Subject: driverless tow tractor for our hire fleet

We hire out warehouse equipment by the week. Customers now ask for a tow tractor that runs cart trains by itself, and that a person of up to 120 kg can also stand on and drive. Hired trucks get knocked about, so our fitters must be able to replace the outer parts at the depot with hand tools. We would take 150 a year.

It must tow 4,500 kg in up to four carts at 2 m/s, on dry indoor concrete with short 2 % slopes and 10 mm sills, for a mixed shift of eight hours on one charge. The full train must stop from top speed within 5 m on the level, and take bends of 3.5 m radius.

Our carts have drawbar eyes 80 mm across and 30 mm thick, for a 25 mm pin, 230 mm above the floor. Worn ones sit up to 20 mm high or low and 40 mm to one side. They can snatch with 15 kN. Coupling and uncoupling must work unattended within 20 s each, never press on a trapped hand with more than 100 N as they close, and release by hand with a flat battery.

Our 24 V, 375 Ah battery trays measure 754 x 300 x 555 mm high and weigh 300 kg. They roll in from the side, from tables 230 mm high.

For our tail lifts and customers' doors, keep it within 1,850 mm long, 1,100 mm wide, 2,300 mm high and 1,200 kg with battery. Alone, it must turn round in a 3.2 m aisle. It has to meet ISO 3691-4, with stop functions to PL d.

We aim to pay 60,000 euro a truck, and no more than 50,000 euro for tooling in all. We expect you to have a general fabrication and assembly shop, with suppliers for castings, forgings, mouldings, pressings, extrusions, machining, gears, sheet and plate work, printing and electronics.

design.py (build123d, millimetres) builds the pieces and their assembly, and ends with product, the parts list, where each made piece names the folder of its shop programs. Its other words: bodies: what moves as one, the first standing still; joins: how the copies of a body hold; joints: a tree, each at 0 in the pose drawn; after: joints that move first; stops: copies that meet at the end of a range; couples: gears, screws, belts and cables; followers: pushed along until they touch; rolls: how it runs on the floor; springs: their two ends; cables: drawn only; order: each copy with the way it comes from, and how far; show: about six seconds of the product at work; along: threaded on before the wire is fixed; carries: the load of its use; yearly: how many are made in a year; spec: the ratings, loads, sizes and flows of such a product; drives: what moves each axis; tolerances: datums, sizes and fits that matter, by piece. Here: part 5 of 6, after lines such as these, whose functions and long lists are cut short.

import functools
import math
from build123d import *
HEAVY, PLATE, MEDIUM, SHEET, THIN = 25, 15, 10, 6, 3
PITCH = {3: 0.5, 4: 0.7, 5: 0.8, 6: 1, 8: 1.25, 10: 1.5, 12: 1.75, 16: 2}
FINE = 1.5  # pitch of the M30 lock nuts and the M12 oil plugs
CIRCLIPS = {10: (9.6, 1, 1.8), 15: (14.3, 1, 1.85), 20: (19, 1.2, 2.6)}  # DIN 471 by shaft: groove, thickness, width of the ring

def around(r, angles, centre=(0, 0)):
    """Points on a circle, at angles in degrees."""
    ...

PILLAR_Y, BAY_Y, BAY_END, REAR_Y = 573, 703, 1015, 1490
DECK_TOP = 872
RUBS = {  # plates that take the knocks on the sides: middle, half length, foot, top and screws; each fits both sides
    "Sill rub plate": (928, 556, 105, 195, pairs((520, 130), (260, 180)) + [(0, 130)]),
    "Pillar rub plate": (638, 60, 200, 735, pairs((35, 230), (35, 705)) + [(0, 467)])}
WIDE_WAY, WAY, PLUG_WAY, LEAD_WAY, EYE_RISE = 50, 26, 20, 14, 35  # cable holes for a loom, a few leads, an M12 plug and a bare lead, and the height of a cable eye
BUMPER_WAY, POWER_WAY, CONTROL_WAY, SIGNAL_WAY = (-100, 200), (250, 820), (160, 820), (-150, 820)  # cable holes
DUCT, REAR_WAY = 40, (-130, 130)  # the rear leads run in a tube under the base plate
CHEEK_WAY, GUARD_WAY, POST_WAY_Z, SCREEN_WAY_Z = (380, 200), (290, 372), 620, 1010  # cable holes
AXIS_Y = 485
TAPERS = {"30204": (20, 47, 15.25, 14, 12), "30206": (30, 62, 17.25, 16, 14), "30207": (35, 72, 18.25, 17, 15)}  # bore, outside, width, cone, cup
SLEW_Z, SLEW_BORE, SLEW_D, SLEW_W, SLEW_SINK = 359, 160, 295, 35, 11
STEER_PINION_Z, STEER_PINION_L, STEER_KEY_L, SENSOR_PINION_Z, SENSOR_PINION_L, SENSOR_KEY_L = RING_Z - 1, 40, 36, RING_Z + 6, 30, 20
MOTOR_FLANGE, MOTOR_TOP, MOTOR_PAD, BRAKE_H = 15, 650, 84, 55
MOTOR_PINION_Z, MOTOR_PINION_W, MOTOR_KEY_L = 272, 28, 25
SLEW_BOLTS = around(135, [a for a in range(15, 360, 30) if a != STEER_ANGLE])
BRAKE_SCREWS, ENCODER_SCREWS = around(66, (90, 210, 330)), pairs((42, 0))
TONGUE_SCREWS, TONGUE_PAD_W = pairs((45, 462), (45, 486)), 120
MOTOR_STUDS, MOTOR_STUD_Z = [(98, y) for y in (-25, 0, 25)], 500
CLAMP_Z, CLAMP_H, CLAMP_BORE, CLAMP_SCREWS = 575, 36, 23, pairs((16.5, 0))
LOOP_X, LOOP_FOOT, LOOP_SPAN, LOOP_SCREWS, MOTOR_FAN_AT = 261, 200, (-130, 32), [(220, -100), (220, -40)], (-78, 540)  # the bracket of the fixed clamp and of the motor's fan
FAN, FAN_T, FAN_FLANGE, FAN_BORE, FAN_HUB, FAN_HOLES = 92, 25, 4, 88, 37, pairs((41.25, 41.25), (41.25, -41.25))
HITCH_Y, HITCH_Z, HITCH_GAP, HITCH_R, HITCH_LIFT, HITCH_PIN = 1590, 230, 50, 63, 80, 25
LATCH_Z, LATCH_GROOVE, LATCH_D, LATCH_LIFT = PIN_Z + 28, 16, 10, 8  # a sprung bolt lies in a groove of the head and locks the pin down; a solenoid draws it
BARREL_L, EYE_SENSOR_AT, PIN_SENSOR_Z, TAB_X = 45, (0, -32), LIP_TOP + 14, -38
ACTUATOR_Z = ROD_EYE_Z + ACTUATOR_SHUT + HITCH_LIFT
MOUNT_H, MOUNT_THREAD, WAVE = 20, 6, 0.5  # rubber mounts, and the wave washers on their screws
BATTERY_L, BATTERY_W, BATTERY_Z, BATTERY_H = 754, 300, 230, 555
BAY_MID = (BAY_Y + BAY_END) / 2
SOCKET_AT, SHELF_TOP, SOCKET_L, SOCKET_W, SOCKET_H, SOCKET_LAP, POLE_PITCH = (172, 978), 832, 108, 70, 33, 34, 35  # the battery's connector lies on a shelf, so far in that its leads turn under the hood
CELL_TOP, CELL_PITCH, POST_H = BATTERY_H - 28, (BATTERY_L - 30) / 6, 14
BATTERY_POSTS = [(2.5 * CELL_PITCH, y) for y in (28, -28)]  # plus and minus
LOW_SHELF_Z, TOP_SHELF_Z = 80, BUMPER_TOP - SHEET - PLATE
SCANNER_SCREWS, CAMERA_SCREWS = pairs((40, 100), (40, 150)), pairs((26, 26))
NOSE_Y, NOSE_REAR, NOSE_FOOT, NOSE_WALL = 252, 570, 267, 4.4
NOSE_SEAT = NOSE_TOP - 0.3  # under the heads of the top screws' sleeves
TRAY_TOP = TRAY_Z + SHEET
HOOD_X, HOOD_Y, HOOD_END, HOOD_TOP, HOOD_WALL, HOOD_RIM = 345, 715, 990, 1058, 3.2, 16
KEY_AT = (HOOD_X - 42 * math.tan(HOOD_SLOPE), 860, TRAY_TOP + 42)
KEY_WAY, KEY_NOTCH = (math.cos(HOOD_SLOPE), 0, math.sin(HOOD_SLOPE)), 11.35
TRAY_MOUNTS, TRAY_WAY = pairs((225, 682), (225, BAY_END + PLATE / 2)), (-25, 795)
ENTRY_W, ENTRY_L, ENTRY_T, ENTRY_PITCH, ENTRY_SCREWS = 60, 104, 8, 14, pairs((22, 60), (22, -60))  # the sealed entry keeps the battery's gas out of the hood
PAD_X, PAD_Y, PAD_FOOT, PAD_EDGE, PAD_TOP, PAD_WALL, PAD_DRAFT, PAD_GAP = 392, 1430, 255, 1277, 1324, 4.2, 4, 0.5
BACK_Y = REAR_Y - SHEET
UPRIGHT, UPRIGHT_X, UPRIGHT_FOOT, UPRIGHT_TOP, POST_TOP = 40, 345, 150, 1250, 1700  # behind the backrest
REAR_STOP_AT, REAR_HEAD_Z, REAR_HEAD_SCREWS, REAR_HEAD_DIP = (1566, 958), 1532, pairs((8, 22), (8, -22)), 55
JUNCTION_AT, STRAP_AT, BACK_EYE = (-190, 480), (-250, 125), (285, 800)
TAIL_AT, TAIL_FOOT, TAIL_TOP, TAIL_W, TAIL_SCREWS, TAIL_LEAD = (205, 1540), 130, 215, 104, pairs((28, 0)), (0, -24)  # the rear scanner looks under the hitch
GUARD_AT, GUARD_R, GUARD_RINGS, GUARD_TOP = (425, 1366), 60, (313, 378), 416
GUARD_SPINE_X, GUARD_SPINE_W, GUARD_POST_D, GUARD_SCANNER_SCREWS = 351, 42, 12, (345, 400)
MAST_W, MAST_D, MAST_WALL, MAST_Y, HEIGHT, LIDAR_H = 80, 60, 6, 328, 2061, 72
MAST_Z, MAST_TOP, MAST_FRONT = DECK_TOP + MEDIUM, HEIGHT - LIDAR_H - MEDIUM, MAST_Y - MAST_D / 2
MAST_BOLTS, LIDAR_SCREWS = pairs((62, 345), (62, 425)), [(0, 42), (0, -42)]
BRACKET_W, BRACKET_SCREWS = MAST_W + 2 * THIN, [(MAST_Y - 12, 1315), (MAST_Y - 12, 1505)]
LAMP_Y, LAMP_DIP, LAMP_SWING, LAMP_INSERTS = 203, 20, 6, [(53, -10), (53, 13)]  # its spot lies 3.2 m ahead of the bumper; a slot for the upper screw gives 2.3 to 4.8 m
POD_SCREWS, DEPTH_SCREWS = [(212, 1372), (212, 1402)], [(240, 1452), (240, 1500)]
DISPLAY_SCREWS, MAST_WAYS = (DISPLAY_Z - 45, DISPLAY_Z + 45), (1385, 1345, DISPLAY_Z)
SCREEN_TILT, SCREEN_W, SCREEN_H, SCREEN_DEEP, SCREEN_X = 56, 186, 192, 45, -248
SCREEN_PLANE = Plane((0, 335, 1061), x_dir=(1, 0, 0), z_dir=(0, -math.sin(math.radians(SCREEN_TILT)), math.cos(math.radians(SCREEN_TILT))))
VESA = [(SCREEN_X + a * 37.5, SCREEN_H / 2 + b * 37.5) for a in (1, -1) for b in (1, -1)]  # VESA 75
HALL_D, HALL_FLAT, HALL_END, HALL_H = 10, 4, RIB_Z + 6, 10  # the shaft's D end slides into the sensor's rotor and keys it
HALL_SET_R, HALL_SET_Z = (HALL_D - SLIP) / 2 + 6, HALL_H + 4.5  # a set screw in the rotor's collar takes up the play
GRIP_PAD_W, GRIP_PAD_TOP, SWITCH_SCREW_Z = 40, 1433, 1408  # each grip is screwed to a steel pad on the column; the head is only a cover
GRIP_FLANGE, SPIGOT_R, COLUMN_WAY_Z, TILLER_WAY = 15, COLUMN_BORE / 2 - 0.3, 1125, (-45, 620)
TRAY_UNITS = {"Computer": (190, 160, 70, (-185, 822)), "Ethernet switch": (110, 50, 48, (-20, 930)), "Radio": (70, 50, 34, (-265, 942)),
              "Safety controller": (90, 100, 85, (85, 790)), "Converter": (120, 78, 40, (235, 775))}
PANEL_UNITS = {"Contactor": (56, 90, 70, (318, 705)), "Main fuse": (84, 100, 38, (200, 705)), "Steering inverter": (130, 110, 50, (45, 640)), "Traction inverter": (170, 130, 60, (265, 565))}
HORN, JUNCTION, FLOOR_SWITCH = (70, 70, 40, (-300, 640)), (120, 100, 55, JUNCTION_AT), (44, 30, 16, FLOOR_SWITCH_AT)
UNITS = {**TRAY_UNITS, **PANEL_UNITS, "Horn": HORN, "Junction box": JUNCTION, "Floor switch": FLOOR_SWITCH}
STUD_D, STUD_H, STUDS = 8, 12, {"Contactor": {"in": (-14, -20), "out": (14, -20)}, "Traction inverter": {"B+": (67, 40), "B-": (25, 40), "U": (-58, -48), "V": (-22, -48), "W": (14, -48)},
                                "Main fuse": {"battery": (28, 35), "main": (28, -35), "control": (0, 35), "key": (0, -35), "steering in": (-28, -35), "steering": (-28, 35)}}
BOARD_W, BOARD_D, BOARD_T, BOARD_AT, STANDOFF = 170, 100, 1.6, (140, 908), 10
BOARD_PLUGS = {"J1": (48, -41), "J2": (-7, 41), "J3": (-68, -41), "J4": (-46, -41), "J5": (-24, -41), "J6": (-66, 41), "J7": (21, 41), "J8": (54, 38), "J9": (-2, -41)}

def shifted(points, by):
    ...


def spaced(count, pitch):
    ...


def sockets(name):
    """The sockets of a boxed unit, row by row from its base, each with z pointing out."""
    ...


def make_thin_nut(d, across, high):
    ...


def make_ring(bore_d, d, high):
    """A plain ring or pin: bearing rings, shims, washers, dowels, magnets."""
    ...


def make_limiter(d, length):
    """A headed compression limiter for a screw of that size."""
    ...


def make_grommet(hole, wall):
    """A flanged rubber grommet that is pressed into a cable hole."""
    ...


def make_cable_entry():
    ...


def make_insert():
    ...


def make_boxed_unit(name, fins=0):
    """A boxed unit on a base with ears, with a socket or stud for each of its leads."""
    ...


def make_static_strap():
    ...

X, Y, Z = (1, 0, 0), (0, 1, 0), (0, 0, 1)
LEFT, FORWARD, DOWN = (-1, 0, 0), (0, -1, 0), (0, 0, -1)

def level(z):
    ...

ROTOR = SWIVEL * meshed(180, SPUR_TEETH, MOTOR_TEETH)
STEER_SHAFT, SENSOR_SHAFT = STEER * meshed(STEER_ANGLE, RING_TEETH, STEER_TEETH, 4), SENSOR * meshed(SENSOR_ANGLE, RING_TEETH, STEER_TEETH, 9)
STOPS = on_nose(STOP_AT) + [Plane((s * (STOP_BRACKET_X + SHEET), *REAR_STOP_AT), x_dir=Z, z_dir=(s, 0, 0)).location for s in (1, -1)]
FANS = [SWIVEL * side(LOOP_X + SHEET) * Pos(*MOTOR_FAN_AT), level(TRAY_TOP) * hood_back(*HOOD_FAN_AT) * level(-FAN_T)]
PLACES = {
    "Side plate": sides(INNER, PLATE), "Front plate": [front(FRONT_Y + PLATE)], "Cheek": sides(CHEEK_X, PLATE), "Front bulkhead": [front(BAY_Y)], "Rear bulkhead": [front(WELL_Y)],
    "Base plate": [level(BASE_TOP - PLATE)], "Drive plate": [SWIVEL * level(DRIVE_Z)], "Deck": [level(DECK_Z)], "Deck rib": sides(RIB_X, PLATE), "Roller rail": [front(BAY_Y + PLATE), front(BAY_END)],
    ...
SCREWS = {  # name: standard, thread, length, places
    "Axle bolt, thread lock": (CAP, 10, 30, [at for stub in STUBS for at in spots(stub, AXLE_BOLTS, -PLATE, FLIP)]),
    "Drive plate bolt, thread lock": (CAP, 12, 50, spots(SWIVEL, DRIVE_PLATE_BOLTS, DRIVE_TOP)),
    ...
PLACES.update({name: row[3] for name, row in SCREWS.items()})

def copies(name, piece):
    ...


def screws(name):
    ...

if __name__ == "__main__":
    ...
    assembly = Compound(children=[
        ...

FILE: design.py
        *copies("Key switch nut", make_thin_nut(22, 27, 5)),  # Key switch nut
        *copies("Stop insert", make_insert()),  # Stop insert
        *copies("Mount washer", make_ring(6.4, 12, WAVE)),  # Mount washer
        *copies("Nose front sleeve", make_limiter(6, NOSE_WALL)),  # Nose front sleeve
        *copies("Nose top sleeve", make_limiter(6, NOSE_SEAT - DECK_TOP)),  # Nose top sleeve
        *copies("Hood sleeve", make_limiter(5, HOOD_WALL)),  # Hood sleeve
        *copies("Frame grommet", make_grommet(WIDE_WAY, PLATE)),  # Frame grommet
        *copies("Small grommet", make_grommet(WAY, PLATE)),  # Small grommet
        *copies("Cable entry", make_cable_entry()),  # Cable entry
        *copies("Mast grommet", make_grommet(PLUG_WAY, MAST_WALL)),  # Mast grommet
        *copies("Lead grommet", make_grommet(LEAD_WAY, MAST_WALL)),  # Lead grommet
        *copies("Horn", make_boxed_unit("Horn")),  # Horn
        *copies("Junction box", make_boxed_unit("Junction box")),  # Junction box
        *copies("Static strap", make_static_strap()),  # Static strap
        *copies("Computer", make_boxed_unit("Computer", fins=14)),  # Computer
        *copies("Ethernet switch", make_boxed_unit("Ethernet switch")),  # Ethernet switch
        *copies("Radio", make_boxed_unit("Radio")),  # Radio
        *copies("Safety controller", make_boxed_unit("Safety controller")),  # Safety controller
        *copies("Converter", make_boxed_unit("Converter")),  # Converter
        *copies("Contactor", make_boxed_unit("Contactor")),  # Contactor
        *copies("Main fuse", make_boxed_unit("Main fuse")),  # Main fuse
        *copies("Steering inverter", make_boxed_unit("Steering inverter", fins=9)),  # Steering inverter
        *copies("Traction inverter", make_boxed_unit("Traction inverter")),  # Traction inverter
        *screws("Axle bolt, thread lock"),  # Axle bolt, thread lock
        *screws("Drive plate bolt, thread lock"),  # Drive plate bolt, thread lock
        *screws("Wheel bolt, thread lock"),  # Wheel bolt, thread lock
        *screws("Case cover screw"),  # Case cover screw
        *screws("Case lid screw"),  # Case lid screw
        *screws("Swivel bolt, thread lock"),  # Swivel bolt, thread lock
        *screws("Motor bolt, thread lock"),  # Motor bolt, thread lock
        *screws("Slewing ring bolt"),  # Slewing ring bolt
        *screws("Brake screw"),  # Brake screw
        *screws("Encoder screw"),  # Encoder screw
        *screws("Tongue screw, thread lock"),  # Tongue screw, thread lock
        *screws("Loop bracket screw"),  # Loop bracket screw
        *screws("Clamp screw, thread lock"),  # Clamp screw, thread lock
        *screws("Fan screw"),  # Fan screw
        *screws("Deck screw, thread lock"),  # Deck screw, thread lock
        *screws("Rib screw, thread lock"),  # Rib screw, thread lock
        *screws("Steering motor screw"),  # Steering motor screw
        *screws("Angle sensor screw"),  # Angle sensor screw
        *screws("Encoder set screw, thread lock"),  # Encoder set screw, thread lock
        *screws("Hitch bolt"),  # Hitch bolt
        *screws("Latch screw, thread lock"),  # Latch screw, thread lock
        *screws("Actuator bolt"),  # Actuator bolt
        *screws("Floor screw"),  # Floor screw
        *screws("Floor switch screw"),  # Floor switch screw
        *screws("Socket screw"),  # Socket screw
        *screws("Panel screw, thread lock"),  # Panel screw, thread lock
        *screws("Power unit screw"),  # Power unit screw
        *screws("Horn screw"),  # Horn screw
        *screws("Tray screw"),  # Tray screw
        *screws("Tray unit screw"),  # Tray unit screw
        *screws("Entry screw"),  # Entry screw
        *screws("Board screw"),  # Board screw
        *screws("Hood screw"),  # Hood screw
        *screws("Pedestal screw"),  # Pedestal screw
        *screws("Bridge screw"),  # Bridge screw
        *screws("Tiller sensor screw"),  # Tiller sensor screw
        *screws("Sensor set screw, thread lock"),  # Sensor set screw, thread lock
        *screws("Switch screw"),  # Switch screw
        *screws("Grip screw, thread lock"),  # Grip screw, thread lock
        *screws("Mast bolt"),  # Mast bolt
        *screws("Bracket screw, thread lock"),  # Bracket screw, thread lock
        *screws("Mast sensor screw"),  # Mast sensor screw
        *screws("Display screw, thread lock"),  # Display screw, thread lock
        *screws("Arm screw"),  # Arm screw
        *screws("Screen screw"),  # Screen screw
        *screws("Lidar screw"),  # Lidar screw
        *screws("Rear camera screw, thread lock"),  # Rear camera screw, thread lock
        *screws("Rear scanner screw"),  # Rear scanner screw
        *screws("Tower screw"),  # Tower screw
        *screws("Nose stop screw"),  # Nose stop screw
        *screws("Rear stop screw"),  # Rear stop screw
        *screws("Junction screw"),  # Junction screw
        *screws("Strap screw"),  # Strap screw
        *screws("Pad screw"),  # Pad screw
        *screws("Backrest bolt, thread lock"),  # Backrest bolt, thread lock
        *screws("Retainer screw"),  # Retainer screw
        *screws("Rub plate screw"),  # Rub plate screw
        *screws("Guard screw, thread lock"),  # Guard screw, thread lock
        *screws("Side scanner screw"),  # Side scanner screw
        *screws("Nose front screw"),  # Nose front screw
        *screws("Nose top screw"),  # Nose top screw
        *screws("Bumper bolt"),  # Bumper bolt
        *screws("Skid bolt"),  # Skid bolt
        *screws("Scanner screw"),  # Scanner screw
        *screws("Band screw"),  # Band screw
        *screws("Bumper lid screw"),  # Bumper lid screw
    ])


# ================================================================ the product
def every(*names):
    """All copies of these pieces; a name with its number stands for that copy alone."""
    return [copy for name in names for copy in ([f"{name}-{k + 1}" for k in range(len(PLACES[name]))] if name in PLACES else [name])]


def made(material, finish, *names):
    return {name: {"folder": name.lower().replace(" ", "_"), "material": material, "finish": finish} for name in names}


def bought(what, material, finish, grams, threads=()):
    return {"bought": what, "material": material, "finish": finish, "grams": grams, **({"threads": list(threads)} if threads else {})}


def thread(d, start, way, length, male=False, pitch=None):
    return {"male": male, "d": d, "pitch": pitch or PITCH[d], "from": list(start), "to": [p + w * length for p, w in zip(start, way)]}


def inserts(points):
    return [thread(5, (s * (BRACKET_W / 2 - THIN), y, z), (-s, 0, 0), 10) for y, z in points for s in (1, -1)]


def taper(size, name, cup, cone):
    what = "taper roller bearing {}, {} x {} x {}".format(size, *TAPERS[size][:3])
    return {f"{name} cup": bought(what, "bearing steel 100Cr6", "ground steel", cup), f"{name} cone": bought(what, "bearing steel 100Cr6", "ground steel", cone)}


def put(way, travel, *names):
    return {"put": every(*names), "from": list(way), "travel": travel}


def led(path, *names):
    return {"put": every(*names), "path": [list(move) for move in path]}


def each(way, travel, *names):
    return [put(way, travel, name) for name in names]


def outward(travel, name, way=1):
    """The two copies of a piece, each from its own side of the truck."""
    return [put((s * way, 0, 0), travel, f"{name}-{k}") for k, s in ((1, 1), (2, -1))]


def driven(name, first=0, last=None):
    """Screws go in along their own axes; those that point the same way go in one step."""
    steps = {}
    for copy, place in list(zip(every(name), PLACES[name]))[first:last]:
        steps.setdefault(tuple(round(v, 4) + 0 for v in place.z_axis.direction), []).append(copy)
    return [put(way, SCREWS[name][2] + 2, *group) for way, group in steps.items()]


def group(name, *steps):
    return {"group": name, "steps": list(steps)}


def joined(how, *rows):
    """Joins of the first copy of each row with all that follow it."""
    return [[every(first)[0], other, how] for first, *rest in rows for other in every(*rest)]


def rear_wheel(k):
    out, races = (3 - 2 * k, 0, 0), [[f"Rear bearing {ring} ring-{2 * k - j}" for ring in ("inner", "outer")] for j in (1, 0)]
    back = (-out[0], 0, 0)
    return [group(f"rear wheel {k}", put(Z, 10, f"Rear hub-{k}"), put(out, 90, f"Rear tyre-{k}"), put(back, 25, *races[0]), put(out, 70, f"Wheel spacer-{k}"), put(out, 35, *races[1]),
                  put(back, 110, f"Stub axle-{k}"), put(out, 20, f"Lock nut-{k + 1}")), put(DOWN, 230, f"@rear wheel {k}"), *driven("Axle bolt, thread lock", 4 * k - 4, 4 * k)]


def corner_guard(k):
    return [group(f"guard {k}", put(Z, 10, f"Guard base-{k}"), put(Z, 20, f"Guard spine-{k}"), put(Z, 120, f"Guard ring-{k}"), put(Z, 20, f"Guard post-{k}"), put(Z, 60, f"Guard ring-{k + 2}"),
                  put(Z, 20, f"Guard top-{k}"), put(Y, 110, f"Side scanner-{k}", f"Side scanner window-{k}"), put(FORWARD, 32, f"Side scanner screw-{k}", f"Side scanner screw-{k + 2}")),
            put(Z, 40, f"@guard {k}")]


def retainer(k):
    return [group(f"retainer {k}", put(Z, 10, f"Retainer-{k}"), put((2 * k - 3, 0, 0), 20, f"Retainer tongue-{k}")), {"put": [f"@retainer {k}"], "path": [[0, 0, 70], [(3 - 2 * k) * 60, 0, 0]]}]


def stop_button(k, way, screw):
    """The open box is screwed down from inside, and then shut."""
    first = 4 * ((k - 1) % 2)
    return [put(way, 10, f"Stop button base-{k}"), *driven(screw, first, first + 4), put(way, 35, f"Stop button lid-{k}", f"Stop button head-{k}")]


def fan(k):
    """A fan is held by one of its flanges; the nuts go in at its open corners."""
    at, first = FANS[k - 1], 4 * k - 4
    corners = [(at * Pos(*hole)).position - at.position for hole in FAN_HOLES]
    return [put(at.z_axis.direction * (3 - 2 * k), 30, f"Fan frame-{k}", f"Fan rotor-{k}"),
            *[put(way.normalized(), 15, f"Fan nut-{first + j}") for j, way in enumerate(corners, 1)], *driven("Fan screw", first, first + 4)]


def some(name, *numbers):
    return [f"{name}-{k}" for k in numbers]


S235, S355, BLACK, STEEL, BRIGHT = "mild steel S235", "structural steel S355", "#17181a paint", "steel", "zinc steel"
DARK, YELLOW = "#2a2c30 plastic", "#f2b705 plastic"
MOTOR = "AC induction traction motor 24 V 2.6 kW, 8 N m rated, 24 N m peak, 3060 rpm"
STEERING = "brushless planetary gear motor 24 V 500 W with encoder, 45:1, 44 N m rated, 90 N m peak, 65 rpm"
SLEWING = "bolted crossed roller bearing 160 x 295 x 35, static 173 kN, outer ring tapped"
BEVELS = "lapped bevel gear set, module 3, 11 and 55 teeth, case-hardened steel 60 HRC"
BRAKE, ENCODER = "spring-applied brake 20 N m, 24 V, bore 20, 148 x 54.9, with release switch", "two-channel hollow shaft safety encoder, bore 20, 24 V, PL d, with a separate output for the inverter"
HALL = f"dual Hall angle sensor 5 V with its own bearing and a set-screw collar, D bore {HALL_D}"
SOLENOID = f"locking solenoid 24 V 12 W, spring-locked, bolt {LATCH_D}, stroke {LATCH_LIFT}, 15 N pull, 3 kN across, with lock contact and release knob"
ANGLE, LIFTER = "two-channel multi-turn absolute encoder, CANopen Safety, 24 V", f"electric linear actuator 24 V, 900 N, 10 mm/s, stroke {HITCH_LIFT}, with end switches"
STOP, SWITCHES = "emergency stop station 68 x 68, 36 mm head, 2 NC", "tiller switch module 24 V with throttle wings, horn key and belly switch"
SCANNER, SIDE_SCANNER, LIDAR = "safety laser scanner 24 V 7 W, PL d, 190 degrees used", "compact safety laser scanner 24 V 4 W, PL d", "16-line navigation lidar 24 V 8 W"
TAIL_SCANNER, COOLER, TILLER_BEARING = "compact safety laser scanner 24 V 4 W, PL d, for hanging", "axial fan 92 x 92 x 25, 24 V 3 W, 87 m3/h", "ball bearing 6008-2RS, 40 x 68 x 15"
BATTERY, PLUG = "lead-acid traction battery 24 V 375 Ah in a steel tray", "two-pole battery connector 350 A, grey"
LAMP, TOWER_LAMP, RACE = "twin blue LED spot lamp 24 V 10 W", "LED signal tower 24 V 3 W, three colours", "ball bearing 6206-2RS, 30 x 62 x 16"

PIECES = {
    **made(S235, BLACK, "Side plate", "Front plate", "Cheek", "Front bulkhead", "Rear bulkhead", "Base plate", "Drive plate", "Deck", "Deck rib", "Roller rail", "Wheel plate", "Wheel cover", "Rear plate",
           "Drive bearer", "Tiller stop", "Spring post", "Lever post", "Centring lever", "Grip pad", "Latch tab", "Backrest plate", "Upright", "Rear post", "Post cap", "Stop bracket", "Actuator lug", "Cable eye", "Floor stop", "Guard top", "Guard ring", "Guard spine", "Guard post",
           "Lower shelf", "Upper shelf", "Bumper back", "Bumper web", "Upper band", "Lower band", "Bumper lid", "Floor plate", "Retainer", "Retainer tongue", "Mast", "Mast foot", "Mast gusset", "Mast cap",
           "Sensor bracket", "Screen housing", "Sensor bridge", "Tiller column", "Deck bearer", "Socket shelf", "Cable duct", "Scanner roof", "Loop bracket", "Sensor tab", "Post sleeve", *RUBS),
    **made(S355, BLACK, "Hitch plate", "Hitch lip", "Hitch throat", "Tiller shaft", "Guard base", "Screen arm", "Stop tongue"), **made(S355, "blackened steel", "Case lid", "Case cover", "Skid", "Tiller arm"), **made(S235, STEEL, "Gear spacer", "Wheel spacer", "Cone spacer"), **made(S235, BRIGHT, "Tiller spacer", "Bearing spacer"),
    **made("alloy steel 42CrMo4", STEEL, "Wheel shaft", "Ring gear", "Steering pinion"), **made("alloy steel 42CrMo4", BRIGHT, "Stub axle", "Hitch pin"),
    **made("case-hardening steel 16MnCr5", STEEL, "Spur gear", "Motor pinion"), **made("ductile iron", "#4a4d52 paint", "Gear case", "Drive hub", "Rear hub"),
    **made("acetal (POM)", "white plastic", "Sensor pinion"), **made("ABS", "#27b83a plastic", "Nose cover"), **made("ABS", "#1d1f21 plastic", "Hood", "Backrest pad", "Pad block"),
    **made("PA12", DARK, "Tiller head"), **made("rubber EPDM", "#2a2c30 rubber", "Column collar"), **made("aluminium A356", "#2a2c30 paint", "Grip"), **made("PA12", "#8a6742 paint", "Badge"), **made("rubber NBR", "black rubber", "Floor mat", "Cover pad"),
    **made("aluminium 6061-T6", BLACK, "Pedestal", "Tray"), **made("aluminium 6061-T6", "aluminium", "Power panel"), **made("spring steel", STEEL, "Centring spring", "Hitch spring"), **made("FR4", "green", "Relay board"),
    **{name: {"bought": f"{standard} M{d}x{length}", "finish": BRIGHT if name in ("Band screw", "Bumper lid screw", "Side scanner screw", "Mast sensor screw") else "blackened steel"} for name, (standard, d, length, _) in SCREWS.items()},
    "Actuator nut": {"bought": "ISO7040 M6"}, "Tiller nut": {"bought": "ISO7040 M16"}, "Lid dowel": {"bought": "ISO2338 8x24"}, "Steering stop": {"bought": "ISO2338 20x50"}, "Roller nut, thread lock": {"bought": "ISO4032 M6"},
    "Diamond dowel": bought("diamond locating pin 8 x 24, hardened", "bearing steel 100Cr6", "ground steel", 8), "Bridge washer": bought("thick washer DIN 7349, 6.4 x 17 x 3", "steel", BRIGHT, 4.6),
    "Lever bush": bought("wrapped composite bush 10 x 12 x 10", "steel and PTFE", STEEL, 2.5), "Cam roller": bought("needle cam follower KR16-PP, stud M6", "bearing steel 100Cr6", "ground steel", 19, [thread(6, (0, 0, -8), DOWN, 8, True)]),
    "Latch solenoid": bought(SOLENOID, "steel", BRIGHT, 480), "Latch bolt": bought(SOLENOID, "stainless steel", "chrome", 90),
    "Fan nut": {"bought": "ISO10511 M4"}, "Sensor nut": {"bought": "ISO4035 M12x1"}, "Rod pin": bought("spring pin ISO 8752 6 x 36", "spring steel", "blackened steel", 5),
    "Hitch washer": {"bought": "ISO7089 M16"}, "Mount washer": {"bought": "DIN137 M6"}, "Stop insert": {"bought": "INSERT M4x4"}, "Motor O-ring": bought("O-ring 56 x 2, NBR", "rubber NBR", "black rubber", 0.7),
    **{name: bought("shim ring DIN 988 35 x 45", "steel", STEEL, 3) for name in ("Crown shim", "Preload shim")}, "Lower shim": bought("shim ring DIN 988 50 x 62", "steel", STEEL, 4), "Upper shim": bought("shim ring DIN 988 37 x 47", "steel", STEEL, 2.5),
    "Tiller bearing inner ring": bought(TILLER_BEARING, "bearing steel 100Cr6", "ground steel", 65), "Tiller bearing outer ring": bought(TILLER_BEARING, "bearing steel 100Cr6", "ground steel", 125),
    "Cover O-ring": bought("O-ring 168 x 3, NBR", "rubber NBR", "black rubber", 5),
    "Rear bearing inner ring": bought(RACE, "bearing steel 100Cr6", "ground steel", 70), "Rear bearing outer ring": bought(RACE, "bearing steel 100Cr6", "ground steel", 130),
    **taper("30207", "Wheel bearing", 106, 214), **taper("30206", "Lower bearing", 76, 154), **taper("30204", "Upper bearing", 40, 80),
    "Lock nut": bought("self-locking shaft nut KMK 6, M30 x 1.5", "steel", STEEL, 55, [thread(30, (0, 0, 0), Z, 9, pitch=FINE)]),
    **{name: bought(f"parallel key DIN 6885 A {w} x {w} x {length}", "steel C45", STEEL, grams)
       for name, w, length, grams in (("Motor key", 5, MOTOR_KEY_L, 5), ("Brake key", 6, 20, 5), ("Steering key", 6, STEER_KEY_L, 10), ("Sensor key", 3, SENSOR_KEY_L, 1.4))},
    **{name: {**bought(f"external circlip DIN 471 {d} x {CIRCLIPS[d][1]}", "spring steel", "blackened steel", grams), "flexible": True}
       for name, d, grams in (("Pinion circlip", 15, 1), ("Steering circlip", 20, 1.5), ("Sensor circlip", 10, 0.5), ("Lever circlip", 10, 0.5))},
    "Shaft seal": bought("rotary shaft seal 50 x 72 x 8, type A, nbr", "rubber", "black rubber", 30),
    **{name: bought(f"{kind} screw plug DIN 908 M12 x 1.5 with sealing ring", "steel", BRIGHT, 14, [thread(12, (0, 0, 0), DOWN, 10.5, True, FINE)]) for name, kind in (("Drain plug", "magnetic"), ("Filler plug", "vented"))},
    "Drive tyre": bought("press-on polyurethane tyre 250 x 90 x 200 on a steel band", "polyurethane on steel", "#33302c plastic", 4400),
    "Rear tyre": bought("press-on polyurethane tyre 210 x 85 x 165 on a steel band", "polyurethane on steel", "#33302c plastic", 3200),
    "Slewing outer ring": bought(SLEWING, "bearing steel", "ground steel", 6546, [thread(10, (*p, SLEW_W), DOWN, SLEW_W) for p in SLEW_BOLTS]), "Slewing inner ring": bought(SLEWING, "bearing steel", "ground steel", 4854),
    "Bevel pinion shaft": bought(BEVELS, "case-hardened steel 16MnCr5", STEEL, 720), "Crown wheel": bought(BEVELS, "case-hardened steel 16MnCr5", STEEL, 2200),
    "Traction motor": bought(MOTOR, "steel and aluminium", "#3b4046 paint", 18500, [thread(6, (*p, MOTOR_TOP), DOWN, 18) for p in BRAKE_SCREWS] + [thread(6, (x, -MOTOR_PAD, z), Y, 14) for x, z in TONGUE_SCREWS]
                             + [thread(6, (MOTOR_PAD, y, CLAMP_Z), LEFT, 14) for y, _ in CLAMP_SCREWS]),
    "Traction rotor": bought(MOTOR, "steel", STEEL, 8500), "Brake body": bought(BRAKE, "steel", BRIGHT, 4600, [thread(4, (*p, BRAKE_H), DOWN, 10) for p in ENCODER_SCREWS]), "Brake disc": bought(BRAKE, "steel and friction lining", STEEL, 450),
    "Traction encoder": bought(ENCODER, "aluminium", "aluminium", 260), "Encoder hub": bought(ENCODER, "steel", STEEL, 90, [thread(4, (16, 0, 37.5), LEFT, 6)]),
    "Encoder cap": bought(ENCODER, "PA6", "black plastic", 8), "Cable clamp": bought(f"pipe clamp DIN 3015-1, group 3, {CLAMP_BORE} mm", "PP", "black plastic", 35),
    "Fan frame": bought(COOLER, "PBT", "black plastic", 50), "Fan rotor": bought(COOLER, "PBT", DARK, 34),
    "Traction inverter": bought("AC traction inverter 24 V 350 A peak, CAN, safe torque off, precharge from its key input", "aluminium", DARK, 1700),
    "Drawbar sensor": bought("photoelectric sensor M12 x 1, 24 V, range 45 mm", "brass", "chrome", 25, [thread(12, (0, 0, 0), Z, BARREL_L, True, 1)]),
    "Pin sensor": bought("inductive sensor M12 x 1, 24 V, range 4 mm", "brass", "chrome", 25, [thread(12, (0, 0, 0), Z, BARREL_L, True, 1)]),
    "Steering motor": bought(STEERING, "steel and aluminium", "#3b4046 paint", 5600), "Steering motor shaft": bought(STEERING, "steel", STEEL, 400),
    "Steering angle sensor": bought(ANGLE, "aluminium", "aluminium", 380), "Angle sensor shaft": bought(ANGLE, "stainless steel", STEEL, 50),
    "Hitch actuator": bought(LIFTER, "aluminium and zinc", "aluminium", 723), "Actuator rod": bought(LIFTER, "stainless steel", "chrome", 277),
    "Floor mount": bought("rubber buffer mount 25 x 20 M6, stud 18 mm and tapped hole", "steel, bonded buffer", "black rubber", 30, [thread(6, (0, 0, 0), DOWN, 18, True), thread(6, (0, 0, MOUNT_H), DOWN, MOUNT_THREAD)]),
    "Tray mount": bought("rubber buffer mount 20 x 20 M6, stud 18 mm and tapped hole", "steel, bonded buffer", "black rubber", 20, [thread(6, (0, 0, 0), DOWN, 18, True), thread(6, (0, 0, MOUNT_H), DOWN, MOUNT_THREAD)]),
    "Board standoff": bought("hexagon standoff M3 x 10, stud 6", "brass", "brass", 2, [thread(3, (0, 0, 0), DOWN, 6, True), thread(3, (0, 0, STANDOFF), DOWN, 6)]),
    **{name: bought(f"headed compression limiter M{d} x {length:.1f}", "steel", BRIGHT, grams)
       for name, d, length, grams in (("Nose front sleeve", 6, NOSE_WALL, 2.8), ("Nose top sleeve", 6, NOSE_SEAT - DECK_TOP, 4), ("Hood sleeve", 5, HOOD_WALL, 1.8))},
    **{name: bought(f"flanged cable grommet for a {hole} mm hole", "rubber EPDM", "black rubber", hole // 6) for name, hole in (("Frame grommet", WIDE_WAY), ("Small grommet", WAY), ("Mast grommet", PLUG_WAY), ("Lead grommet", LEAD_WAY))},
    "Cable entry": bought("split cable entry plate with gasket, 28 ways, IP 54", "PA6", "black plastic", 90),
    "Tube plug": bought("square tube plug 40 x 40", "LDPE", "black plastic", 9), "Static strap": bought("conductive static strap 28 x 4", "rubber", "black rubber", 20),
    "Battery roller": bought("steel conveyor roller 50 x 278 on ball bearings, spindle 15, 250 kg", "steel", BRIGHT, 1300),
    "Battery tray": bought(BATTERY, "steel", "#343b3b paint", 50000), "Battery cells": bought(BATTERY, "lead and polypropylene", "black plastic", 250000),
    "Battery socket": bought(PLUG, "PC", "#8d9092 plastic", 330), "Battery plug": bought(PLUG, "PC", "#8d9092 plastic", 330),
    "Stop button base": bought(STOP, "abs", "black plastic", 40), "Stop button lid": bought(STOP, "abs", YELLOW, 95), "Stop button head": bought(STOP, "pa6", "#a81c1c plastic", 14),
    "Front scanner": bought(SCANNER, "aluminium", DARK, 1000, [thread(6, (*p, TOP_SHELF_Z), DOWN, 12) for p in SCANNER_SCREWS]), "Front scanner window": bought(SCANNER, "PC", "#101214 plastic", 150),
    "Side scanner": bought(SIDE_SCANNER, "aluminium", DARK, 600, [thread(6, (GUARD_SPINE_X - GUARD_AT[0], -10, z), Y, 20) for z in GUARD_SCANNER_SCREWS]), "Side scanner window": bought(SIDE_SCANNER, "PC", "#101214 plastic", 80),
    "Rear scanner": bought(TAIL_SCANNER, "aluminium", DARK, 600, [thread(6, (*p, TAIL_TOP), DOWN, 12) for p in TAIL_SCREWS]), "Rear scanner window": bought(TAIL_SCANNER, "PC", "#101214 plastic", 80),
    "Bumper camera": bought("stereo camera 24 V 3 W, Ethernet", "aluminium", DARK, 160, [thread(6, (*p, TOP_SHELF_Z), DOWN, 12) for p in CAMERA_SCREWS]),
    "Blue lamp": bought(LAMP, "aluminium", BLACK, 420, inserts(LAMP_INSERTS)), "Lamp lens": bought(LAMP, "PC", "#1e6bff plastic", 15),
    "Sensor pod": bought("tilted obstacle camera 24 V 5 W, Ethernet", "aluminium", BLACK, 450, inserts(POD_SCREWS)), "Depth camera": bought("time-of-flight depth camera 24 V 10 W, Ethernet", "aluminium", BLACK, 800, inserts(DEPTH_SCREWS)),
    "Status display": bought("status display 24 V 6 W", "aluminium", "#2c68b0 paint", 900, [thread(6, (0, MAST_FRONT, z), FORWARD, 15) for z in DISPLAY_SCREWS]),
    "Touch screen": bought("touch screen 8 inch 24 V 12 W, VESA 75", "aluminium", "#101214 plastic", 1100, [thread(4, (*p, 0), Z, 10) for p in shifted(VESA, (-SCREEN_X, -SCREEN_H / 2))]),
    "Lidar": bought(LIDAR, "aluminium", "aluminium", 730, [thread(6, (*p, 0), Z, 10) for p in LIDAR_SCREWS]), "Lidar window": bought(LIDAR, "PC", "#101214 plastic", 100),
    "Rear camera": bought("wide stereo camera 24 V 5 W, Ethernet", "aluminium", BLACK, 520, [thread(4, (x, 0, z), Y, 9) for x, z in REAR_HEAD_SCREWS]),
    "Signal tower": bought(TOWER_LAMP, "PC", "black plastic", 160), "Red tower lens": bought(TOWER_LAMP, "PC", "#c0281e plastic", 40), "Blue tower lens": bought(TOWER_LAMP, "PC", "#1e4bd0 plastic", 40), "Amber tower lens": bought(TOWER_LAMP, "PC", "#f5a021 plastic", 40),
    "Tiller switch body": bought(SWITCHES, "PA6-GF30", DARK, 380, [thread(5, (s * SPIGOT_R, 0, SWITCH_SCREW_Z), (-s, 0, 0), 12) for s in (1, -1)]), "Belly switch": bought(SWITCHES, "PA6", "#5e2a30 plastic", 50),

    "Horn key": bought(SWITCHES, "PA6", YELLOW, 15), "Throttle wing": bought(SWITCHES, "PA6", YELLOW, 35), "Tiller sensor": bought(HALL, "PBT", "black plastic", 25), "Tiller sensor rotor": bought(HALL, "aluminium", "aluminium", 9, [thread(4, (0, -HALL_SET_R, HALL_SET_Z), Y, 6)]),
    "Key switch": bought("key selector switch 22 mm, 2 positions, 2 NO, 24 V 3 A", "zinc", "chrome", 70, [thread(22, (0, 0, -2), DOWN, 14, True, FINE)]), "Key switch nut": bought("thin lock nut M22 x 1.5", "brass", "brass", 10, [thread(22, (0, 0, 0), Z, 5, pitch=FINE)]),
    "Computer": bought("fanless computer 24 V 60 W", "aluminium", "#44484d paint", 2800), "Ethernet switch": bought("Ethernet switch 24 V 5 W, 8 ports with passive PoE, 2 A in all", "steel", "#44484d paint", 280), "Radio": bought("wireless client 24 V 4 W", "ABS", "grey plastic", 150),
    "Safety controller": bought("safety controller 24 V 10 W, PL d, two channels, encoder inputs for safe speed, CAN and Ethernet", "PC", YELLOW, 520), "Converter": bought("isolated DC converter 24 V to 24 V 350 W with enable input", "aluminium", "aluminium", 600),
    "Contactor": bought("main contactor 24 V 250 A with coil suppressor and mirror contact", "PA6", "black plastic", 700), "Main fuse": bought("fuse holder with 250 A main, 60 A steering, 20 A control and 3 A key fuse", "PA6", "black plastic", 320),
    "Steering inverter": bought("brushless steering inverter 24 V 70 A peak, CAN, safe torque off, precharge from its key input", "aluminium", DARK, 800), "Horn": bought("electronic horn 24 V 10 W", "ABS", "black plastic", 180),
    "Junction box": bought("field junction box 24 V with CAN relay outputs and Ethernet ports", "aluminium", DARK, 600), "Floor switch": bought("two-channel inductive floor switch 24 V, its switching point taught in", "PBT", YELLOW, 50),
}

JOINS = [
    *joined("weld",  # MAG fillet welds
            ("Front bulkhead", "Base plate", "Side plate", "Cheek", "Drive bearer", "Deck bearer"), ("Base plate", "Rear bulkhead", "Roller rail", "Wheel plate", "Wheel cover", "Rear plate", "Side plate", "Floor stop", "Cable duct"),
            ("Rear bulkhead", "Side plate", "Socket shelf"), ("Front plate", "Side plate", "Cheek"), ("Deck", "Deck rib", "Tiller stop", "Spring post-1", "Lever post"),
            ("Rear plate", "Side plate", "Wheel plate", "Wheel cover", "Scanner roof"), ("Backrest plate", "Upright", "Rear post", "Actuator lug", "Cable eye"),
            ("Rear post", "Post cap", "Stop bracket-2", *some("Post sleeve", 1, 3)), ("Upright", "Stop bracket-1", *some("Post sleeve", 2, 4)), ("Lower shelf", "Bumper back", "Bumper web"), ("Upper shelf", "Bumper web"), ("Bumper back", "Bumper web"),
            ("Hitch plate", "Hitch lip"), ("Hitch throat", "Hitch lip"), ("Hitch lip-2", "Sensor tab", "Latch tab"), ("Mast", "Mast foot", "Mast gusset", "Mast cap"), ("Mast foot", "Mast gusset"), ("Tiller column", "Tiller shaft", "Grip pad"), ("Centring lever", "Spring post-2"),
            *[row for k in (1, 2) for row in ((f"Cheek-{k}", f"Drive bearer-{k}"), (f"Wheel cover-{k}", f"Wheel plate-{k}", f"Side plate-{k}"), (f"Side plate-{k}", f"Deck bearer-{k}"), (f"Retainer-{k}", f"Retainer tongue-{k}"), (f"Guard post-{k}", f"Guard ring-{k}", f"Guard ring-{k + 2}"),
                                              (f"Guard spine-{k}", f"Guard base-{k}", f"Guard ring-{k}", f"Guard ring-{k + 2}", f"Guard top-{k}"))]),
    *joined("press", ("Gear case", "Wheel bearing cup", "Shaft seal", "Lid dowel", "Diamond dowel"), ("Actuator rod", "Rod pin"), ("Wheel shaft", "Wheel bearing cone"),
            ("Drive plate", "Steering stop"), ("Centring lever", "Lever bush"),
            ("Bevel pinion shaft", "Lower bearing cone", "Upper bearing cone"), ("Drive hub", "Drive tyre"), ("Pedestal", "Tiller bearing outer ring"), ("Upright", "Tube plug"),
            ("Front bulkhead", *some("Frame grommet", 1, 2, 7), "Small grommet-3"), ("Cheek-2", "Frame grommet-3"), ("Deck", "Frame grommet-4", *some("Small grommet", 6, 7, 8)), ("Front plate", "Frame grommet-5"),
            ("Bumper back", "Frame grommet-6"), ("Base plate", "Small grommet-4"), ("Rear plate", "Small grommet-5"), *[(f"Cable eye-{k}", f"Small grommet-{k}") for k in (1, 2)],
            ("Mast", *some("Mast grommet", 1, 2, 4)), ("Rear post", "Mast grommet-3"), ("Tiller column", "Mast grommet-5"), ("Backrest plate", *some("Mast grommet", 6, 7)), ("Backrest pad", *some("Mast grommet", 8, 9)),
            ("Scanner roof", "Mast grommet-10"), ("Stop bracket-1", "Lead grommet-1"), ("Stop bracket-2", "Lead grommet-2"), ("Sensor bracket-1", "Lead grommet-3"),
            *[(f"Rear hub-{k}", f"Rear tyre-{k}", f"Rear bearing outer ring-{2 * k - 1}", f"Rear bearing outer ring-{2 * k}") for k in (1, 2)]),
    *joined("press", ("Nose cover", "Stop insert")),  # they are melted in
    *joined("glue", ("Nose cover", "Badge"), ("Backrest pad", "Pad block"), ("Floor plate", "Floor mat"), ("Deck", "Cover pad"), ("Tiller column", "Column collar")),
    *joined("rests", ("Battery tray", "Battery roller"), ("Retainer-1", "Side plate-1"), ("Retainer-2", "Side plate-2")),
]

NOSE_UP = STOPS[0].z_axis.direction
ORDER = [
    put(Z, 10, "Base plate"), put(FORWARD, 30, "Front bulkhead"), *each(Z, 60, "Rear bulkhead", "Roller rail", "Wheel plate"), put(Y, 30, "Rear plate"), put(Z, 100, "Wheel cover"), put(Z, 10, "Floor stop"), put(DOWN, 90, "Cable duct"),
    *each(FORWARD, 30, "Cheek", "Front plate", "Socket shelf"), put(Z, 30, "Drive bearer"), *outward(30, "Side plate"), put(Z, 30, "Deck bearer"),
    put(Y, 30, "Scanner roof"),
    # frame and backrest are coated and bolted together; the finished drive plate is bolted in, and the grommets go in
    group("backrest", put(Z, 10, "Backrest plate"), put(Y, 30, "Actuator lug", "Cable eye"), put(Y, 30, "Upright", "Rear post"), put(Y, 50, "Post sleeve"), put(Z, 20, "Post cap"), *outward(30, "Stop bracket", -1)),
    put(Y, 30, "@backrest"), *driven("Backrest bolt, thread lock"),
    group("drive plate", put(Z, 10, "Drive plate"), put(Z, 25, "Steering stop")), put(Z, 30, "@drive plate"), *driven("Drive plate bolt, thread lock"),
    put(FORWARD, 20, *some("Frame grommet", 1, 2, 7), "Small grommet-3"), put(LEFT, 20, "Frame grommet-3", "Lead grommet-1"), put(X, 20, "Lead grommet-2"), put(Z, 20, "Small grommet-4", "Mast grommet-10"),
    put(DOWN, 20, *some("Small grommet", 1, 2)), put(Y, 20, "Frame grommet-5", *some("Mast grommet", 3, 6, 7), "Small grommet-5"),
    # power panel, steering motor and angle sensor
    group("power panel", put(Z, 10, "Power panel"), put(FORWARD, 20, *PANEL_UNITS), *driven("Power unit screw")), put(FORWARD, 40, "@power panel"), *driven("Panel screw, thread lock"), put(FORWARD, 60, "Horn"), *driven("Horn screw"),
    group("steering motor", put(Z, 10, "Steering motor", "Steering motor shaft"), put(STEER_SHAFT.x_axis.direction, 8, "Steering key")), put(Z, 95, "@steering motor"), *driven("Steering motor screw"),
    group("angle sensor", put(Z, 10, "Steering angle sensor", "Angle sensor shaft"), put(SENSOR_SHAFT.x_axis.direction, 8, "Sensor key")), led([(0, 0, 90), (0, -100, 0)], "@angle sensor"), *driven("Angle sensor screw"),
    # the shims set the bevel gears' mesh and both shafts' preload, and the wheel shaft's nut is tightened to 90 N m; liquid gasket seals the lid, and thread lock its through holes
    group("drive unit", put(Z, 10, "Gear case"), put(LEFT, 35, "Wheel bearing cup-1", "Wheel bearing cone-1"), put(LEFT, 15, "Shaft seal"), put(LEFT, 140, "Wheel shaft"), *each(X, 110, "Cone spacer", "Preload shim"), put(X, 70, "Wheel bearing cup-2", "Wheel bearing cone-2"),
          put(X, 55, "Crown shim"), put(X, 50, "Crown wheel"), put(X, 20, "Lock nut-1"), put(Z, 90, "Lower shim"),
          group("pinion shaft", put(Z, 10, "Bevel pinion shaft"), put(Z, 100, "Lower bearing cup", "Lower bearing cone"), put(Z, 85, "Gear spacer"), put(Z, 50, "Spur gear"), put(Z, 20, "Upper bearing cup", "Upper bearing cone")),
          put(Z, 125, "@pinion shaft"), group("case cover", put(Z, 10, "Case cover"), put(LEFT, 10, "Cover O-ring"), put(X, 12, "Drain plug")), put(X, 20, "@case cover"), *driven("Case cover screw"),
          *each(Z, 20, "Upper shim", "Lid dowel", "Diamond dowel", "Case lid"), *driven("Case lid screw"), put(Z, 12, "Filler plug"), put(Z, 10, "Ring gear"), put(Z, 15, "Slewing outer ring", "Slewing inner ring"), *driven("Swivel bolt, thread lock"),
          group("motor", put(Z, 10, "Traction motor", "Traction rotor"), put(ROTOR.x_axis.direction, 8, "Motor key", "Brake key"), *each(DOWN, 55, "Motor O-ring", "Motor pinion", "Pinion circlip"),
                put(Z, 90, "Brake body", "Brake disc"), *driven("Brake screw"), put(Z, 45, "Traction encoder", "Encoder hub"), *driven("Encoder screw"), *driven("Encoder set screw, thread lock"), put(Z, 15, "Encoder cap")),
          put(Z, 130, "@motor"), *driven("Motor bolt, thread lock"), group("drive wheel", put(Z, 10, "Drive hub"), put(LEFT, 95, "Drive tyre")), put(LEFT, 100, "@drive wheel"), *driven("Wheel bolt, thread lock")),
    put(DOWN, 720, "@drive unit"), *driven("Slewing ring bolt"), put(DOWN, 340, "Steering pinion", "Sensor pinion"), put(DOWN, 340, "Steering circlip", "Sensor circlip"),
    put(FORWARD, 200, "Stop tongue"), *driven("Tongue screw, thread lock"), put(X, 40, "Cable clamp-1"), *driven("Clamp screw, thread lock", 0, 2),
    group("loop bracket", put(Z, 10, "Loop bracket"), *fan(1), put(LEFT, 20, "Cable clamp-2"), *driven("Clamp screw, thread lock", 2)), led([(0, 0, 15), (0, -250, 0)], "@loop bracket"), *driven("Loop bracket screw"),
    # the tiller is built on the deck, which then closes the drive's room
    group("deck", put(Z, 10, "Deck"), put(DOWN, 30, "Tiller stop", "Spring post-1", "Lever post"), put(DOWN, 30, "Deck rib"), put(Z, 20, "Small grommet-6"), put(DOWN, 20, "Frame grommet-4", *some("Small grommet", 7, 8)),
          group("pedestal", put(Z, 10, "Pedestal"), put(DOWN, 22, "Tiller bearing inner ring-1", "Tiller bearing outer ring-1"), put(Z, 110, "Bearing spacer"), put(Z, 22, "Tiller bearing inner ring-2", "Tiller bearing outer ring-2")),
          put(Z, 20, "@pedestal"), *driven("Pedestal screw"), group("column", put(Z, 10, "Tiller shaft"), put(Z, 30, "Tiller column"), *outward(20, "Grip pad"), put(DOWN, 330, "Column collar")), put(Z, 225, "@column"), put(DOWN, 90, "Tiller spacer"),
          *each(DOWN, 70, "Tiller arm", "Tiller nut"),
          group("lever", put(Z, 10, "Centring lever"), put(Z, 20, "Spring post-2"), put(Z, 20, "Lever bush", "Cam roller"), put(DOWN, 10, "Roller nut, thread lock")), *each(DOWN, 80, "@lever", "Lever circlip", "Centring spring"),
          group("bridge", put(Z, 10, "Sensor bridge"), put(Z, 10, "Tiller sensor", "Tiller sensor rotor"), *driven("Tiller sensor screw")), put(DOWN, 30, "@bridge"), put(DOWN, 10, "Bridge washer"), *driven("Bridge screw"), *driven("Sensor set screw, thread lock"),
          put(Y, 10, "Mast grommet-5"), put(Z, 145, "Tiller head"), put(Z, 45, "Tiller switch body", "Belly switch", "Horn key", "Throttle wing"), *driven("Switch screw"), *outward(20, "Grip"), *driven("Grip screw, thread lock")),
    put(Z, 120, "@deck"), *driven("Deck screw, thread lock"), *driven("Rib screw, thread lock"),
    # rear of the truck
    *rear_wheel(1), *rear_wheel(2), put(Z, 25, "Floor mount", "Floor switch"), *driven("Floor switch screw"), put(Z, 150, "Floor plate"), put(Z, 5, *some("Mount washer", 1, 2, 3, 4)), *driven("Floor screw"), put(Z, 150, "Floor mat"),
    group("lifter", put(Z, 10, "Hitch pin"), put(Z, 150, "Hitch spring"), put(Z, 30, "Hitch actuator", "Actuator rod"), put(X, 40, "Rod pin")), put(Y, 90, "@lifter"), *driven("Actuator bolt"), put(LEFT, 15, "Actuator nut"),
    group("hitch", put(Z, 10, "Hitch plate"), put(Y, 20, "Hitch lip-1"), *each(Z, 20, "Hitch throat", "Hitch lip-2", "Sensor tab", "Latch tab"), put(Z, 30, "Drawbar sensor"), put(Z, 25, "Sensor nut-1"),
          put(LEFT, 30, "Pin sensor"), put(LEFT, 25, "Sensor nut-2"), put(X, 20, "Sensor nut-3")),
    put(DOWN, 135, "@hitch"), put(Y, 20, "Hitch washer"), *driven("Hitch bolt"), put(X, 30, "Latch solenoid", "Latch bolt"), *driven("Latch screw, thread lock"),
    put(Y, 100, "Rear scanner", "Rear scanner window"), *driven("Rear scanner screw"),
    put(Y, 20, "Junction box", "Static strap"), *driven("Junction screw"), *driven("Strap screw"), *stop_button(3, X, "Rear stop screw"), *stop_button(4, LEFT, "Rear stop screw"),
    put(Y, 20, "Rear camera"), put(FORWARD, 55, "Rear camera screw, thread lock"), put(Z, 20, "Signal tower", "Red tower lens", "Blue tower lens", "Amber tower lens"), *driven("Tower screw"), put(Z, 20, "Tube plug"),
    group("pad", put(Z, 10, "Backrest pad"), put(Y, 60, "Pad block"), put(FORWARD, 10, *some("Mast grommet", 8, 9))), put(FORWARD, 60, "@pad"), *driven("Pad screw"), *corner_guard(1), *corner_guard(2), *driven("Guard screw, thread lock"),
    # battery bay and electronics
    led([(0, 0, 60), (760, 0, 0)], "Battery roller"), put(Z, 45, "Battery socket", "Battery plug"), *driven("Socket screw"), put(Z, 22, "Tray mount"),
    group("tray", put(Z, 10, "Tray"), put(Z, 20, *TRAY_UNITS, "Board standoff", "Cable entry"), *driven("Tray unit screw"), *driven("Entry screw"), put(Z, 20, "Relay board"), *driven("Board screw")), put(Z, 20, "@tray"), put(Z, 5, *some("Mount washer", 5, 6, 7, 8)), *driven("Tray screw"),
    group("hood", put(Z, 10, "Hood"), put(KEY_WAY, 50, "Key switch"), put([-v for v in KEY_WAY], 45, "Key switch nut"), *fan(2)), put(Z, 170, "@hood"), put(Z, 8, "Hood sleeve"), *driven("Hood screw"),
    put(X, 800, "Battery tray", "Battery cells"), *retainer(1), *retainer(2), *driven("Retainer screw"),
    *outward(20, "Sill rub plate"), *outward(20, "Pillar rub plate"), *driven("Rub plate screw"),
    # mast, nose and bumper
    group("mast", put(Z, 10, "Mast foot"), *each(Z, 20, "Mast", "Mast gusset", "Mast cap"), put(FORWARD, 10, *some("Mast grommet", 1, 2)), put(LEFT, 10, "Mast grommet-4"),
          put(Z, 20, "Lidar", "Lidar window"), *driven("Lidar screw"), *outward(20, "Sensor bracket"), *driven("Bracket screw, thread lock"), put(X, 10, "Lead grommet-3"),
          put(FORWARD, 60, "Blue lamp", "Lamp lens"), *each(FORWARD, 90, "Sensor pod", "Depth camera", "Status display"), *driven("Mast sensor screw"), put(Y, 75, "Display screw, thread lock")),
    put(Z, 20, "@mast"), *driven("Mast bolt"), put(LEFT, 20, "Screen arm"), *driven("Arm screw"), *each(SCREEN_PLANE.z_dir, 50, "Screen housing", "Touch screen"), *driven("Screen screw"), put(Z, 10, "Cover pad"),
    group("nose", put(Z, 10, "Nose cover"), put(FORWARD, 15, "Badge"), put(NOSE_UP, 6, "Stop insert"), *stop_button(1, NOSE_UP, "Nose stop screw"), *stop_button(2, NOSE_UP, "Nose stop screw")), put(FORWARD, 450, "@nose"),
    put(FORWARD, 8, "Nose front sleeve"), put(Z, 12, "Nose top sleeve"), *driven("Nose front screw"), *driven("Nose top screw"),
    group("bumper", put(Z, 10, "Lower shelf"), *each(Z, 20, "Bumper back", "Bumper web", "Upper shelf"), put(FORWARD, 20, "Frame grommet-6"), put(DOWN, 10, "Skid"), put(DOWN, 80, "Skid bolt"),
          put(FORWARD, 180, "Front scanner", "Front scanner window"), put(FORWARD, 50, "Bumper camera"), *driven("Scanner screw")),
    put(FORWARD, 30, "@bumper"), *driven("Bumper bolt"), *each(FORWARD, 380, "Lower band", "Upper band"), *driven("Band screw"), put(FORWARD, 130, "Bumper lid"), *driven("Bumper lid screw"),
]


def cable(d, colour, *route, r=None):
    """A cable along straight runs with round bends. A point is on the frame, or (body, point)."""
    bodies = [p[0] if isinstance(p[0], str) else "frame" for p in route]
    points = [Vector(p[1] if isinstance(p[0], str) else p) for p in route]
    runs = [b - a for a, b in zip(points, points[1:])]
    ways, last = [run.normalized() for run in runs], len(runs) - 1
    turns = [0, *[math.tan(math.radians(max(a.get_angle(b), 30)) / 2) for a, b in zip(ways, ways[1:])], 0]  # of two bends, the sharper takes more of the run between them
    through = [(bodies[0], points[0], ways[0])]
    for k in range(1, last + 1):
        leg = turns[k] * min(r or 4 * d, *[0.95 * runs[j].length / (turns[j] + turns[j + 1]) for j in (k - 1, k)])
        through += [(bodies[k], points[k] - ways[k - 1] * leg, ways[k - 1]), (bodies[k], points[k] + ways[k] * leg, ways[k])]
    through.append((bodies[-1], points[-1], ways[-1]))
    return {"d": d, "finish": f"{colour} rubber", "through": [[body, [round(v, 1) for v in at], [round(v, 3) for v in way]] for body, at, way in through]}


def port(name, k, out=24):
    """A socket of a boxed unit, and a point in front of it."""
    at = PLACES[name][0] * sockets(name)[k]
    return [tuple(at.position), tuple((at * level(out)).position)]


def into(name, k, out=24):
    return port(name, k, out)[::-1]


def stud(name, which):
    """Where a lug lies on a stud of a boxed unit."""
    return tuple((PLACES[name][0] * Pos(*STUDS[name][which], UNITS[name][2] + STUD_H - 4)).position)


def terminal(name, height=45):
    """A plug on the relay board, and a point above it."""
    x, y = shifted([BOARD_PLUGS[name]], BOARD_AT)[0]
    return [(x, y, TRAY_TOP + STANDOFF + 11), (x, y, TRAY_TOP + STANDOFF + height)]


def loom(start, column, row, ahead):
    """From a socket, down through one way of the cable entry, and through the bulkhead to y = ahead; the three front rows go to the power panel's side."""
    x, y = TRAY_WAY[0] + spaced(4, ENTRY_PITCH)[column], TRAY_WAY[1] + spaced(7, ENTRY_PITCH)[row]
    way, s, lane = (CONTROL_WAY, 1, spaced(3, LANE)[row]) if row < 3 else (SIGNAL_WAY, -1, spaced(4, LANE)[row - 3])
    across, z = way[0] + s * lane, way[1] + s * spaced(4, LANE)[column]
    return [*start, (x, y, max(start[-1][2], TRAY_TOP + 32)), (x, y, z), (across, y, z), (across, ahead, z)]


def up_the_mast(u, v, z):
    return [(SIGNAL_WAY[0] + u, 450 + v, 785 + v), (u, MAST_Y + v, 785 + v), (u, MAST_Y + v, z)]


def through_cheek(v, w):
    y, z = CHEEK_WAY[0] + v, CHEEK_WAY[1] + w
    return [(-330 + v, 590 + w, 770 + w), (-330 + v, 590 + w, z), (-330 + v, y, z), (-222 - v, y, z)]


def to_bumper(v):
    x, z = BUMPER_WAY[0] - v, BUMPER_WAY[1] + 8
    return [*through_cheek(v - 8, 8), (-214 - v, 311 + v, z), (x, 311 + v, z), (x, 205, z)]


def out_of_duct(u, w, k):
    """Along the duct, and up into a socket of the junction box."""
    x, z = REAR_WAY[0] + u, REAR_WAY[1] + w
    end = into("Junction box", k, 120)
    return [(x, end[0][1] + 12, z), *end]


def to_the_rear(v, u, w, k):
    x, z = REAR_WAY[0] + u, REAR_WAY[1] + w
    return [*through_cheek(v, -8), (-222 - v, 645 + v, z), (x, 645 + v, z), *out_of_duct(u, w, k)]


def up_the_post(k, u, z):
    x, y, start = u - UPRIGHT_X, REAR_Y + UPRIGHT / 2, port("Junction box", k, 40)
    return [*start, (start[0][0], 1565 + u, POST_WAY_Z), (x, 1565 + u, POST_WAY_Z), (x, y, POST_WAY_Z), (x, y, z)]


def up_the_back(k, s, z):
    x, y = s * BACK_EYE[0], REAR_Y + EYE_RISE
    return [*port("Junction box", k, z), (x, y, JUNCTION_TOP + z), (x, y, REAR_STOP_AT[1] - 40)]


def to_side_scanner(k, s):
    (x, z), start = GUARD_WAY, port("Junction box", k, JUNCTION_FOOT - GUARD_WAY[1])
    inside = (PAD_Y + BACK_Y) / 2
    return [*start, (s * x, start[0][1], z), (s * x, inside, z), (s * GUARD_SPINE_X, inside, z), (s * GUARD_SPINE_X, GUARD_AT[1] + 10, z)]


def swivel(x, y, z):
    return "swivel", (x, AXIS_Y + y, z)


def over_the_loop(radius, angle):
    """Up through the motor's clamp, over the loop, and down through the fixed clamp, at one place in the bundle."""
    (u, v), = around(radius, [angle])
    near, far = MOTOR_PAD + CLAMP_H / 2 + u, LOOP_X - CLAMP_H / 2 - u
    return [swivel(near, v, CLAMP_Z - 32), swivel(near, v, LOOP_TOP - u), (far, AXIS_Y + v, LOOP_TOP - u), (far, AXIS_Y + v, CLAMP_Z - 70)]


JUNCTION_FOOT, JUNCTION_TOP, ACTUATOR_LEAD_Z = JUNCTION_AT[1] - JUNCTION[1] / 2, JUNCTION_AT[1] + JUNCTION[1] / 2, ACTUATOR_Z - 77
POLE_Z, (MINUS_Y, PLUS_Y) = SHELF_TOP + SOCKET_H / 2, [SOCKET_AT[1] + y for y in spaced(2, POLE_PITCH)]
PLUS_POST, MINUS_POST = [(x, BAY_MID + y, BATTERY_Z + CELL_TOP + POST_H + 4) for x, y in BATTERY_POSTS]
SOCKET_X, PLUG_X, STOP_CONTACTS = SOCKET_AT[0] - SOCKET_L / 2, SOCKET_AT[0] + 1.5 * SOCKET_L - SOCKET_LAP, [tuple((stop * level(12)).position) for stop in STOPS]
BATTERY_D, PHASE_D, LEAD_D = 13, 11, 6  # 50 and 35 mm2 cores, and sensor leads
TURN_X = PLUG_X + 41  # the battery's leads turn well inside the ends of its tray and of the hood
GAP_R = (CLAMP_BORE - 5) / 2  # the thin leads lie in the gaps between the motor's cores, against the clamp
LANE, LOOP_TOP, LOOP_R, KEY_TAIL = 8.5, 745, 60, tuple(Vector(KEY_AT) - Vector(KEY_WAY) * 45)
SAFETY, SWITCH, TRACTION, STEERER = "Safety controller", "Ethernet switch", "Traction inverter", "Steering inverter"

# Supply rails
#   24 V traction: battery, 350 A plug, 250 A fuse and contactor, in 50 mm2; 135 A rated and 350 A for seconds to the traction inverter, 25 A and 70 A through a 60 A fuse to the steering inverter
#   24 V key: a 3 A fuse of its own and a lead to the key switch; one contact feeds both inverters, which charge their capacitors from it with 1 A each before the contactor may close; the other enables the converter
#   24 V control: 20 A fuse, isolated converter of 350 W, relay board with a fuse for each branch: computer 3.7 A, safety 2 A with scanners and horn, sensors 1.5 A, fans 0.25 A
#   24 V safe: from the control rail through the board's two force-guided stop relays: contactor 0.5 A, hitch actuator 2.3 A, its latch 0.5 A, and through a third relay the brake, 1.7 A
#   5 V, 30 mA: from the safety controller to the tiller sensor
# Drivers and inputs
#   computer: its drive, steering and hitch commands go by CAN to the safety controller, which passes them on and returns speed and angle; scanners and cameras report by Ethernet
#   to couple, the computer aims the truck at the drawbar's eye by the rear camera; on the slopes of its map it caps the speed at 1.8 m/s
#   safety controller: both inverters take CAN and safe torque off from it; it limits the speed by the steering angle, to 0.15 g across for the bare truck, where a wheel would lift at 0.24 g
#   from coupling until the pin is drawn and the drawbar sensor sees no eye, the limits are 0.04 g and a radius of 2.9 m; a stop on the brake with 4,500 kg then leaves 770 N on the inner rear wheel and needs a grip of 0.6
#   traction encoder: both safe channels go to the safety controller by a lead of their own, and a separate output to the traction inverter
#   traction motor: traction inverter, by three 35 mm2 cores; brake and its release switch: relay board, by a four-core lead with the only plug of its kind; steering motor with its encoder: steering inverter, by one hybrid cable
#   steering angle sensor, tiller sensor, tiller switches, front scanner, front stop buttons, horn: safety controller, a lead each
#   rear stop buttons, side and rear scanners, floor switch, hitch actuator, its latch and its two sensors, signal tower, rear camera: junction box, a lead each
#   junction box: a trunk to the safety controller, a lead to the Ethernet switch, and the actuator's supply from the safe rail
#   lidar, depth camera, sensor pod, bumper camera, radio: Ethernet switch, with power in the same lead; screen, display and lamp: computer; both fans: relay board
#   any stop button drops both stop relays: contactor, hitch actuator and brake lose their supply, and the brake closes
#   the safety controller starts again only if the stop relays' and the contactor's break contacts, in series, have all closed
#   at every stop it reads the brake relay's break contact and the brake's switch, in series; if they stay open, it drops both stop relays and reports the fault
#   the latch is drawn only at standstill, while the pin travels; the truck pulls away only if the pin is down and the latch's contact is made; the rear scanner's field is cut out round the drawbar while a cart is coupled
# The motor's six leads stand in a loop of 400 mm between two clamps, which are 141 mm apart, and 264 mm at full lock. They, and the tiller's lead, are drawn as they lie at straight ahead
CABLES = [
    # battery, fuse and contactor
    cable(BATTERY_D, "black", PLUS_POST, (TURN_X, 925, 795), (TURN_X, PLUS_Y, POLE_Z), (PLUG_X, PLUS_Y, POLE_Z)),
    cable(BATTERY_D, "black", MINUS_POST, (TURN_X, 880, 815), (TURN_X, MINUS_Y, POLE_Z), (PLUG_X, MINUS_Y, POLE_Z)),
    cable(BATTERY_D, "red", (SOCKET_X, PLUS_Y, POLE_Z), (55, PLUS_Y, POLE_Z), (55, 885, POLE_Z), (242, 795, POLE_Z), (242, 735, 820), (242, 636, 820), stud("Main fuse", "battery")),
    cable(BATTERY_D, "red", stud("Main fuse", "main"), (250, 632, 672), (276, 604, 685), stud("Contactor", "in")),
    cable(BATTERY_D, "red", stud("Contactor", "out"), (332, 604, 645), stud(TRACTION, "B+")),
    cable(BATTERY_D, "black", (SOCKET_X, MINUS_Y, POLE_Z), (75, MINUS_Y, POLE_Z), (75, 892, POLE_Z), (258, 805, POLE_Z), (258, 745, 820), (258, 580, 820), (290, 580, 680), (290, 612, 632), stud(TRACTION, "B-")),
    # traction motor, brake, encoder and fan
    *[cable(PHASE_D, "orange", swivel(*at, MOTOR_STUD_Z), swivel(*at, MOTOR_STUD_Z + 12), *over_the_loop(6.4, angle), *run, stud(TRACTION, phase), r=LOOP_R)
      for at, angle, phase, run in zip(MOTOR_STUDS, (240, 0, 120), "WUV", ([(252, 545, 492), (279, 580, 517)], [(207, 570, 517)], [(243, 570, 517)]))],
    cable(5, "black", swivel(67, -31, 680), swivel(84, -39, 680), swivel(84, -39, 520), swivel(116, -24, 520), *over_the_loop(GAP_R, 300), (225, 470, 478), (140, 600, 478), (140, 622, 560),
          *loom([*terminal("J8", 100), (60, 850, 1008)], 1, 0, 622)[::-1], r=20),
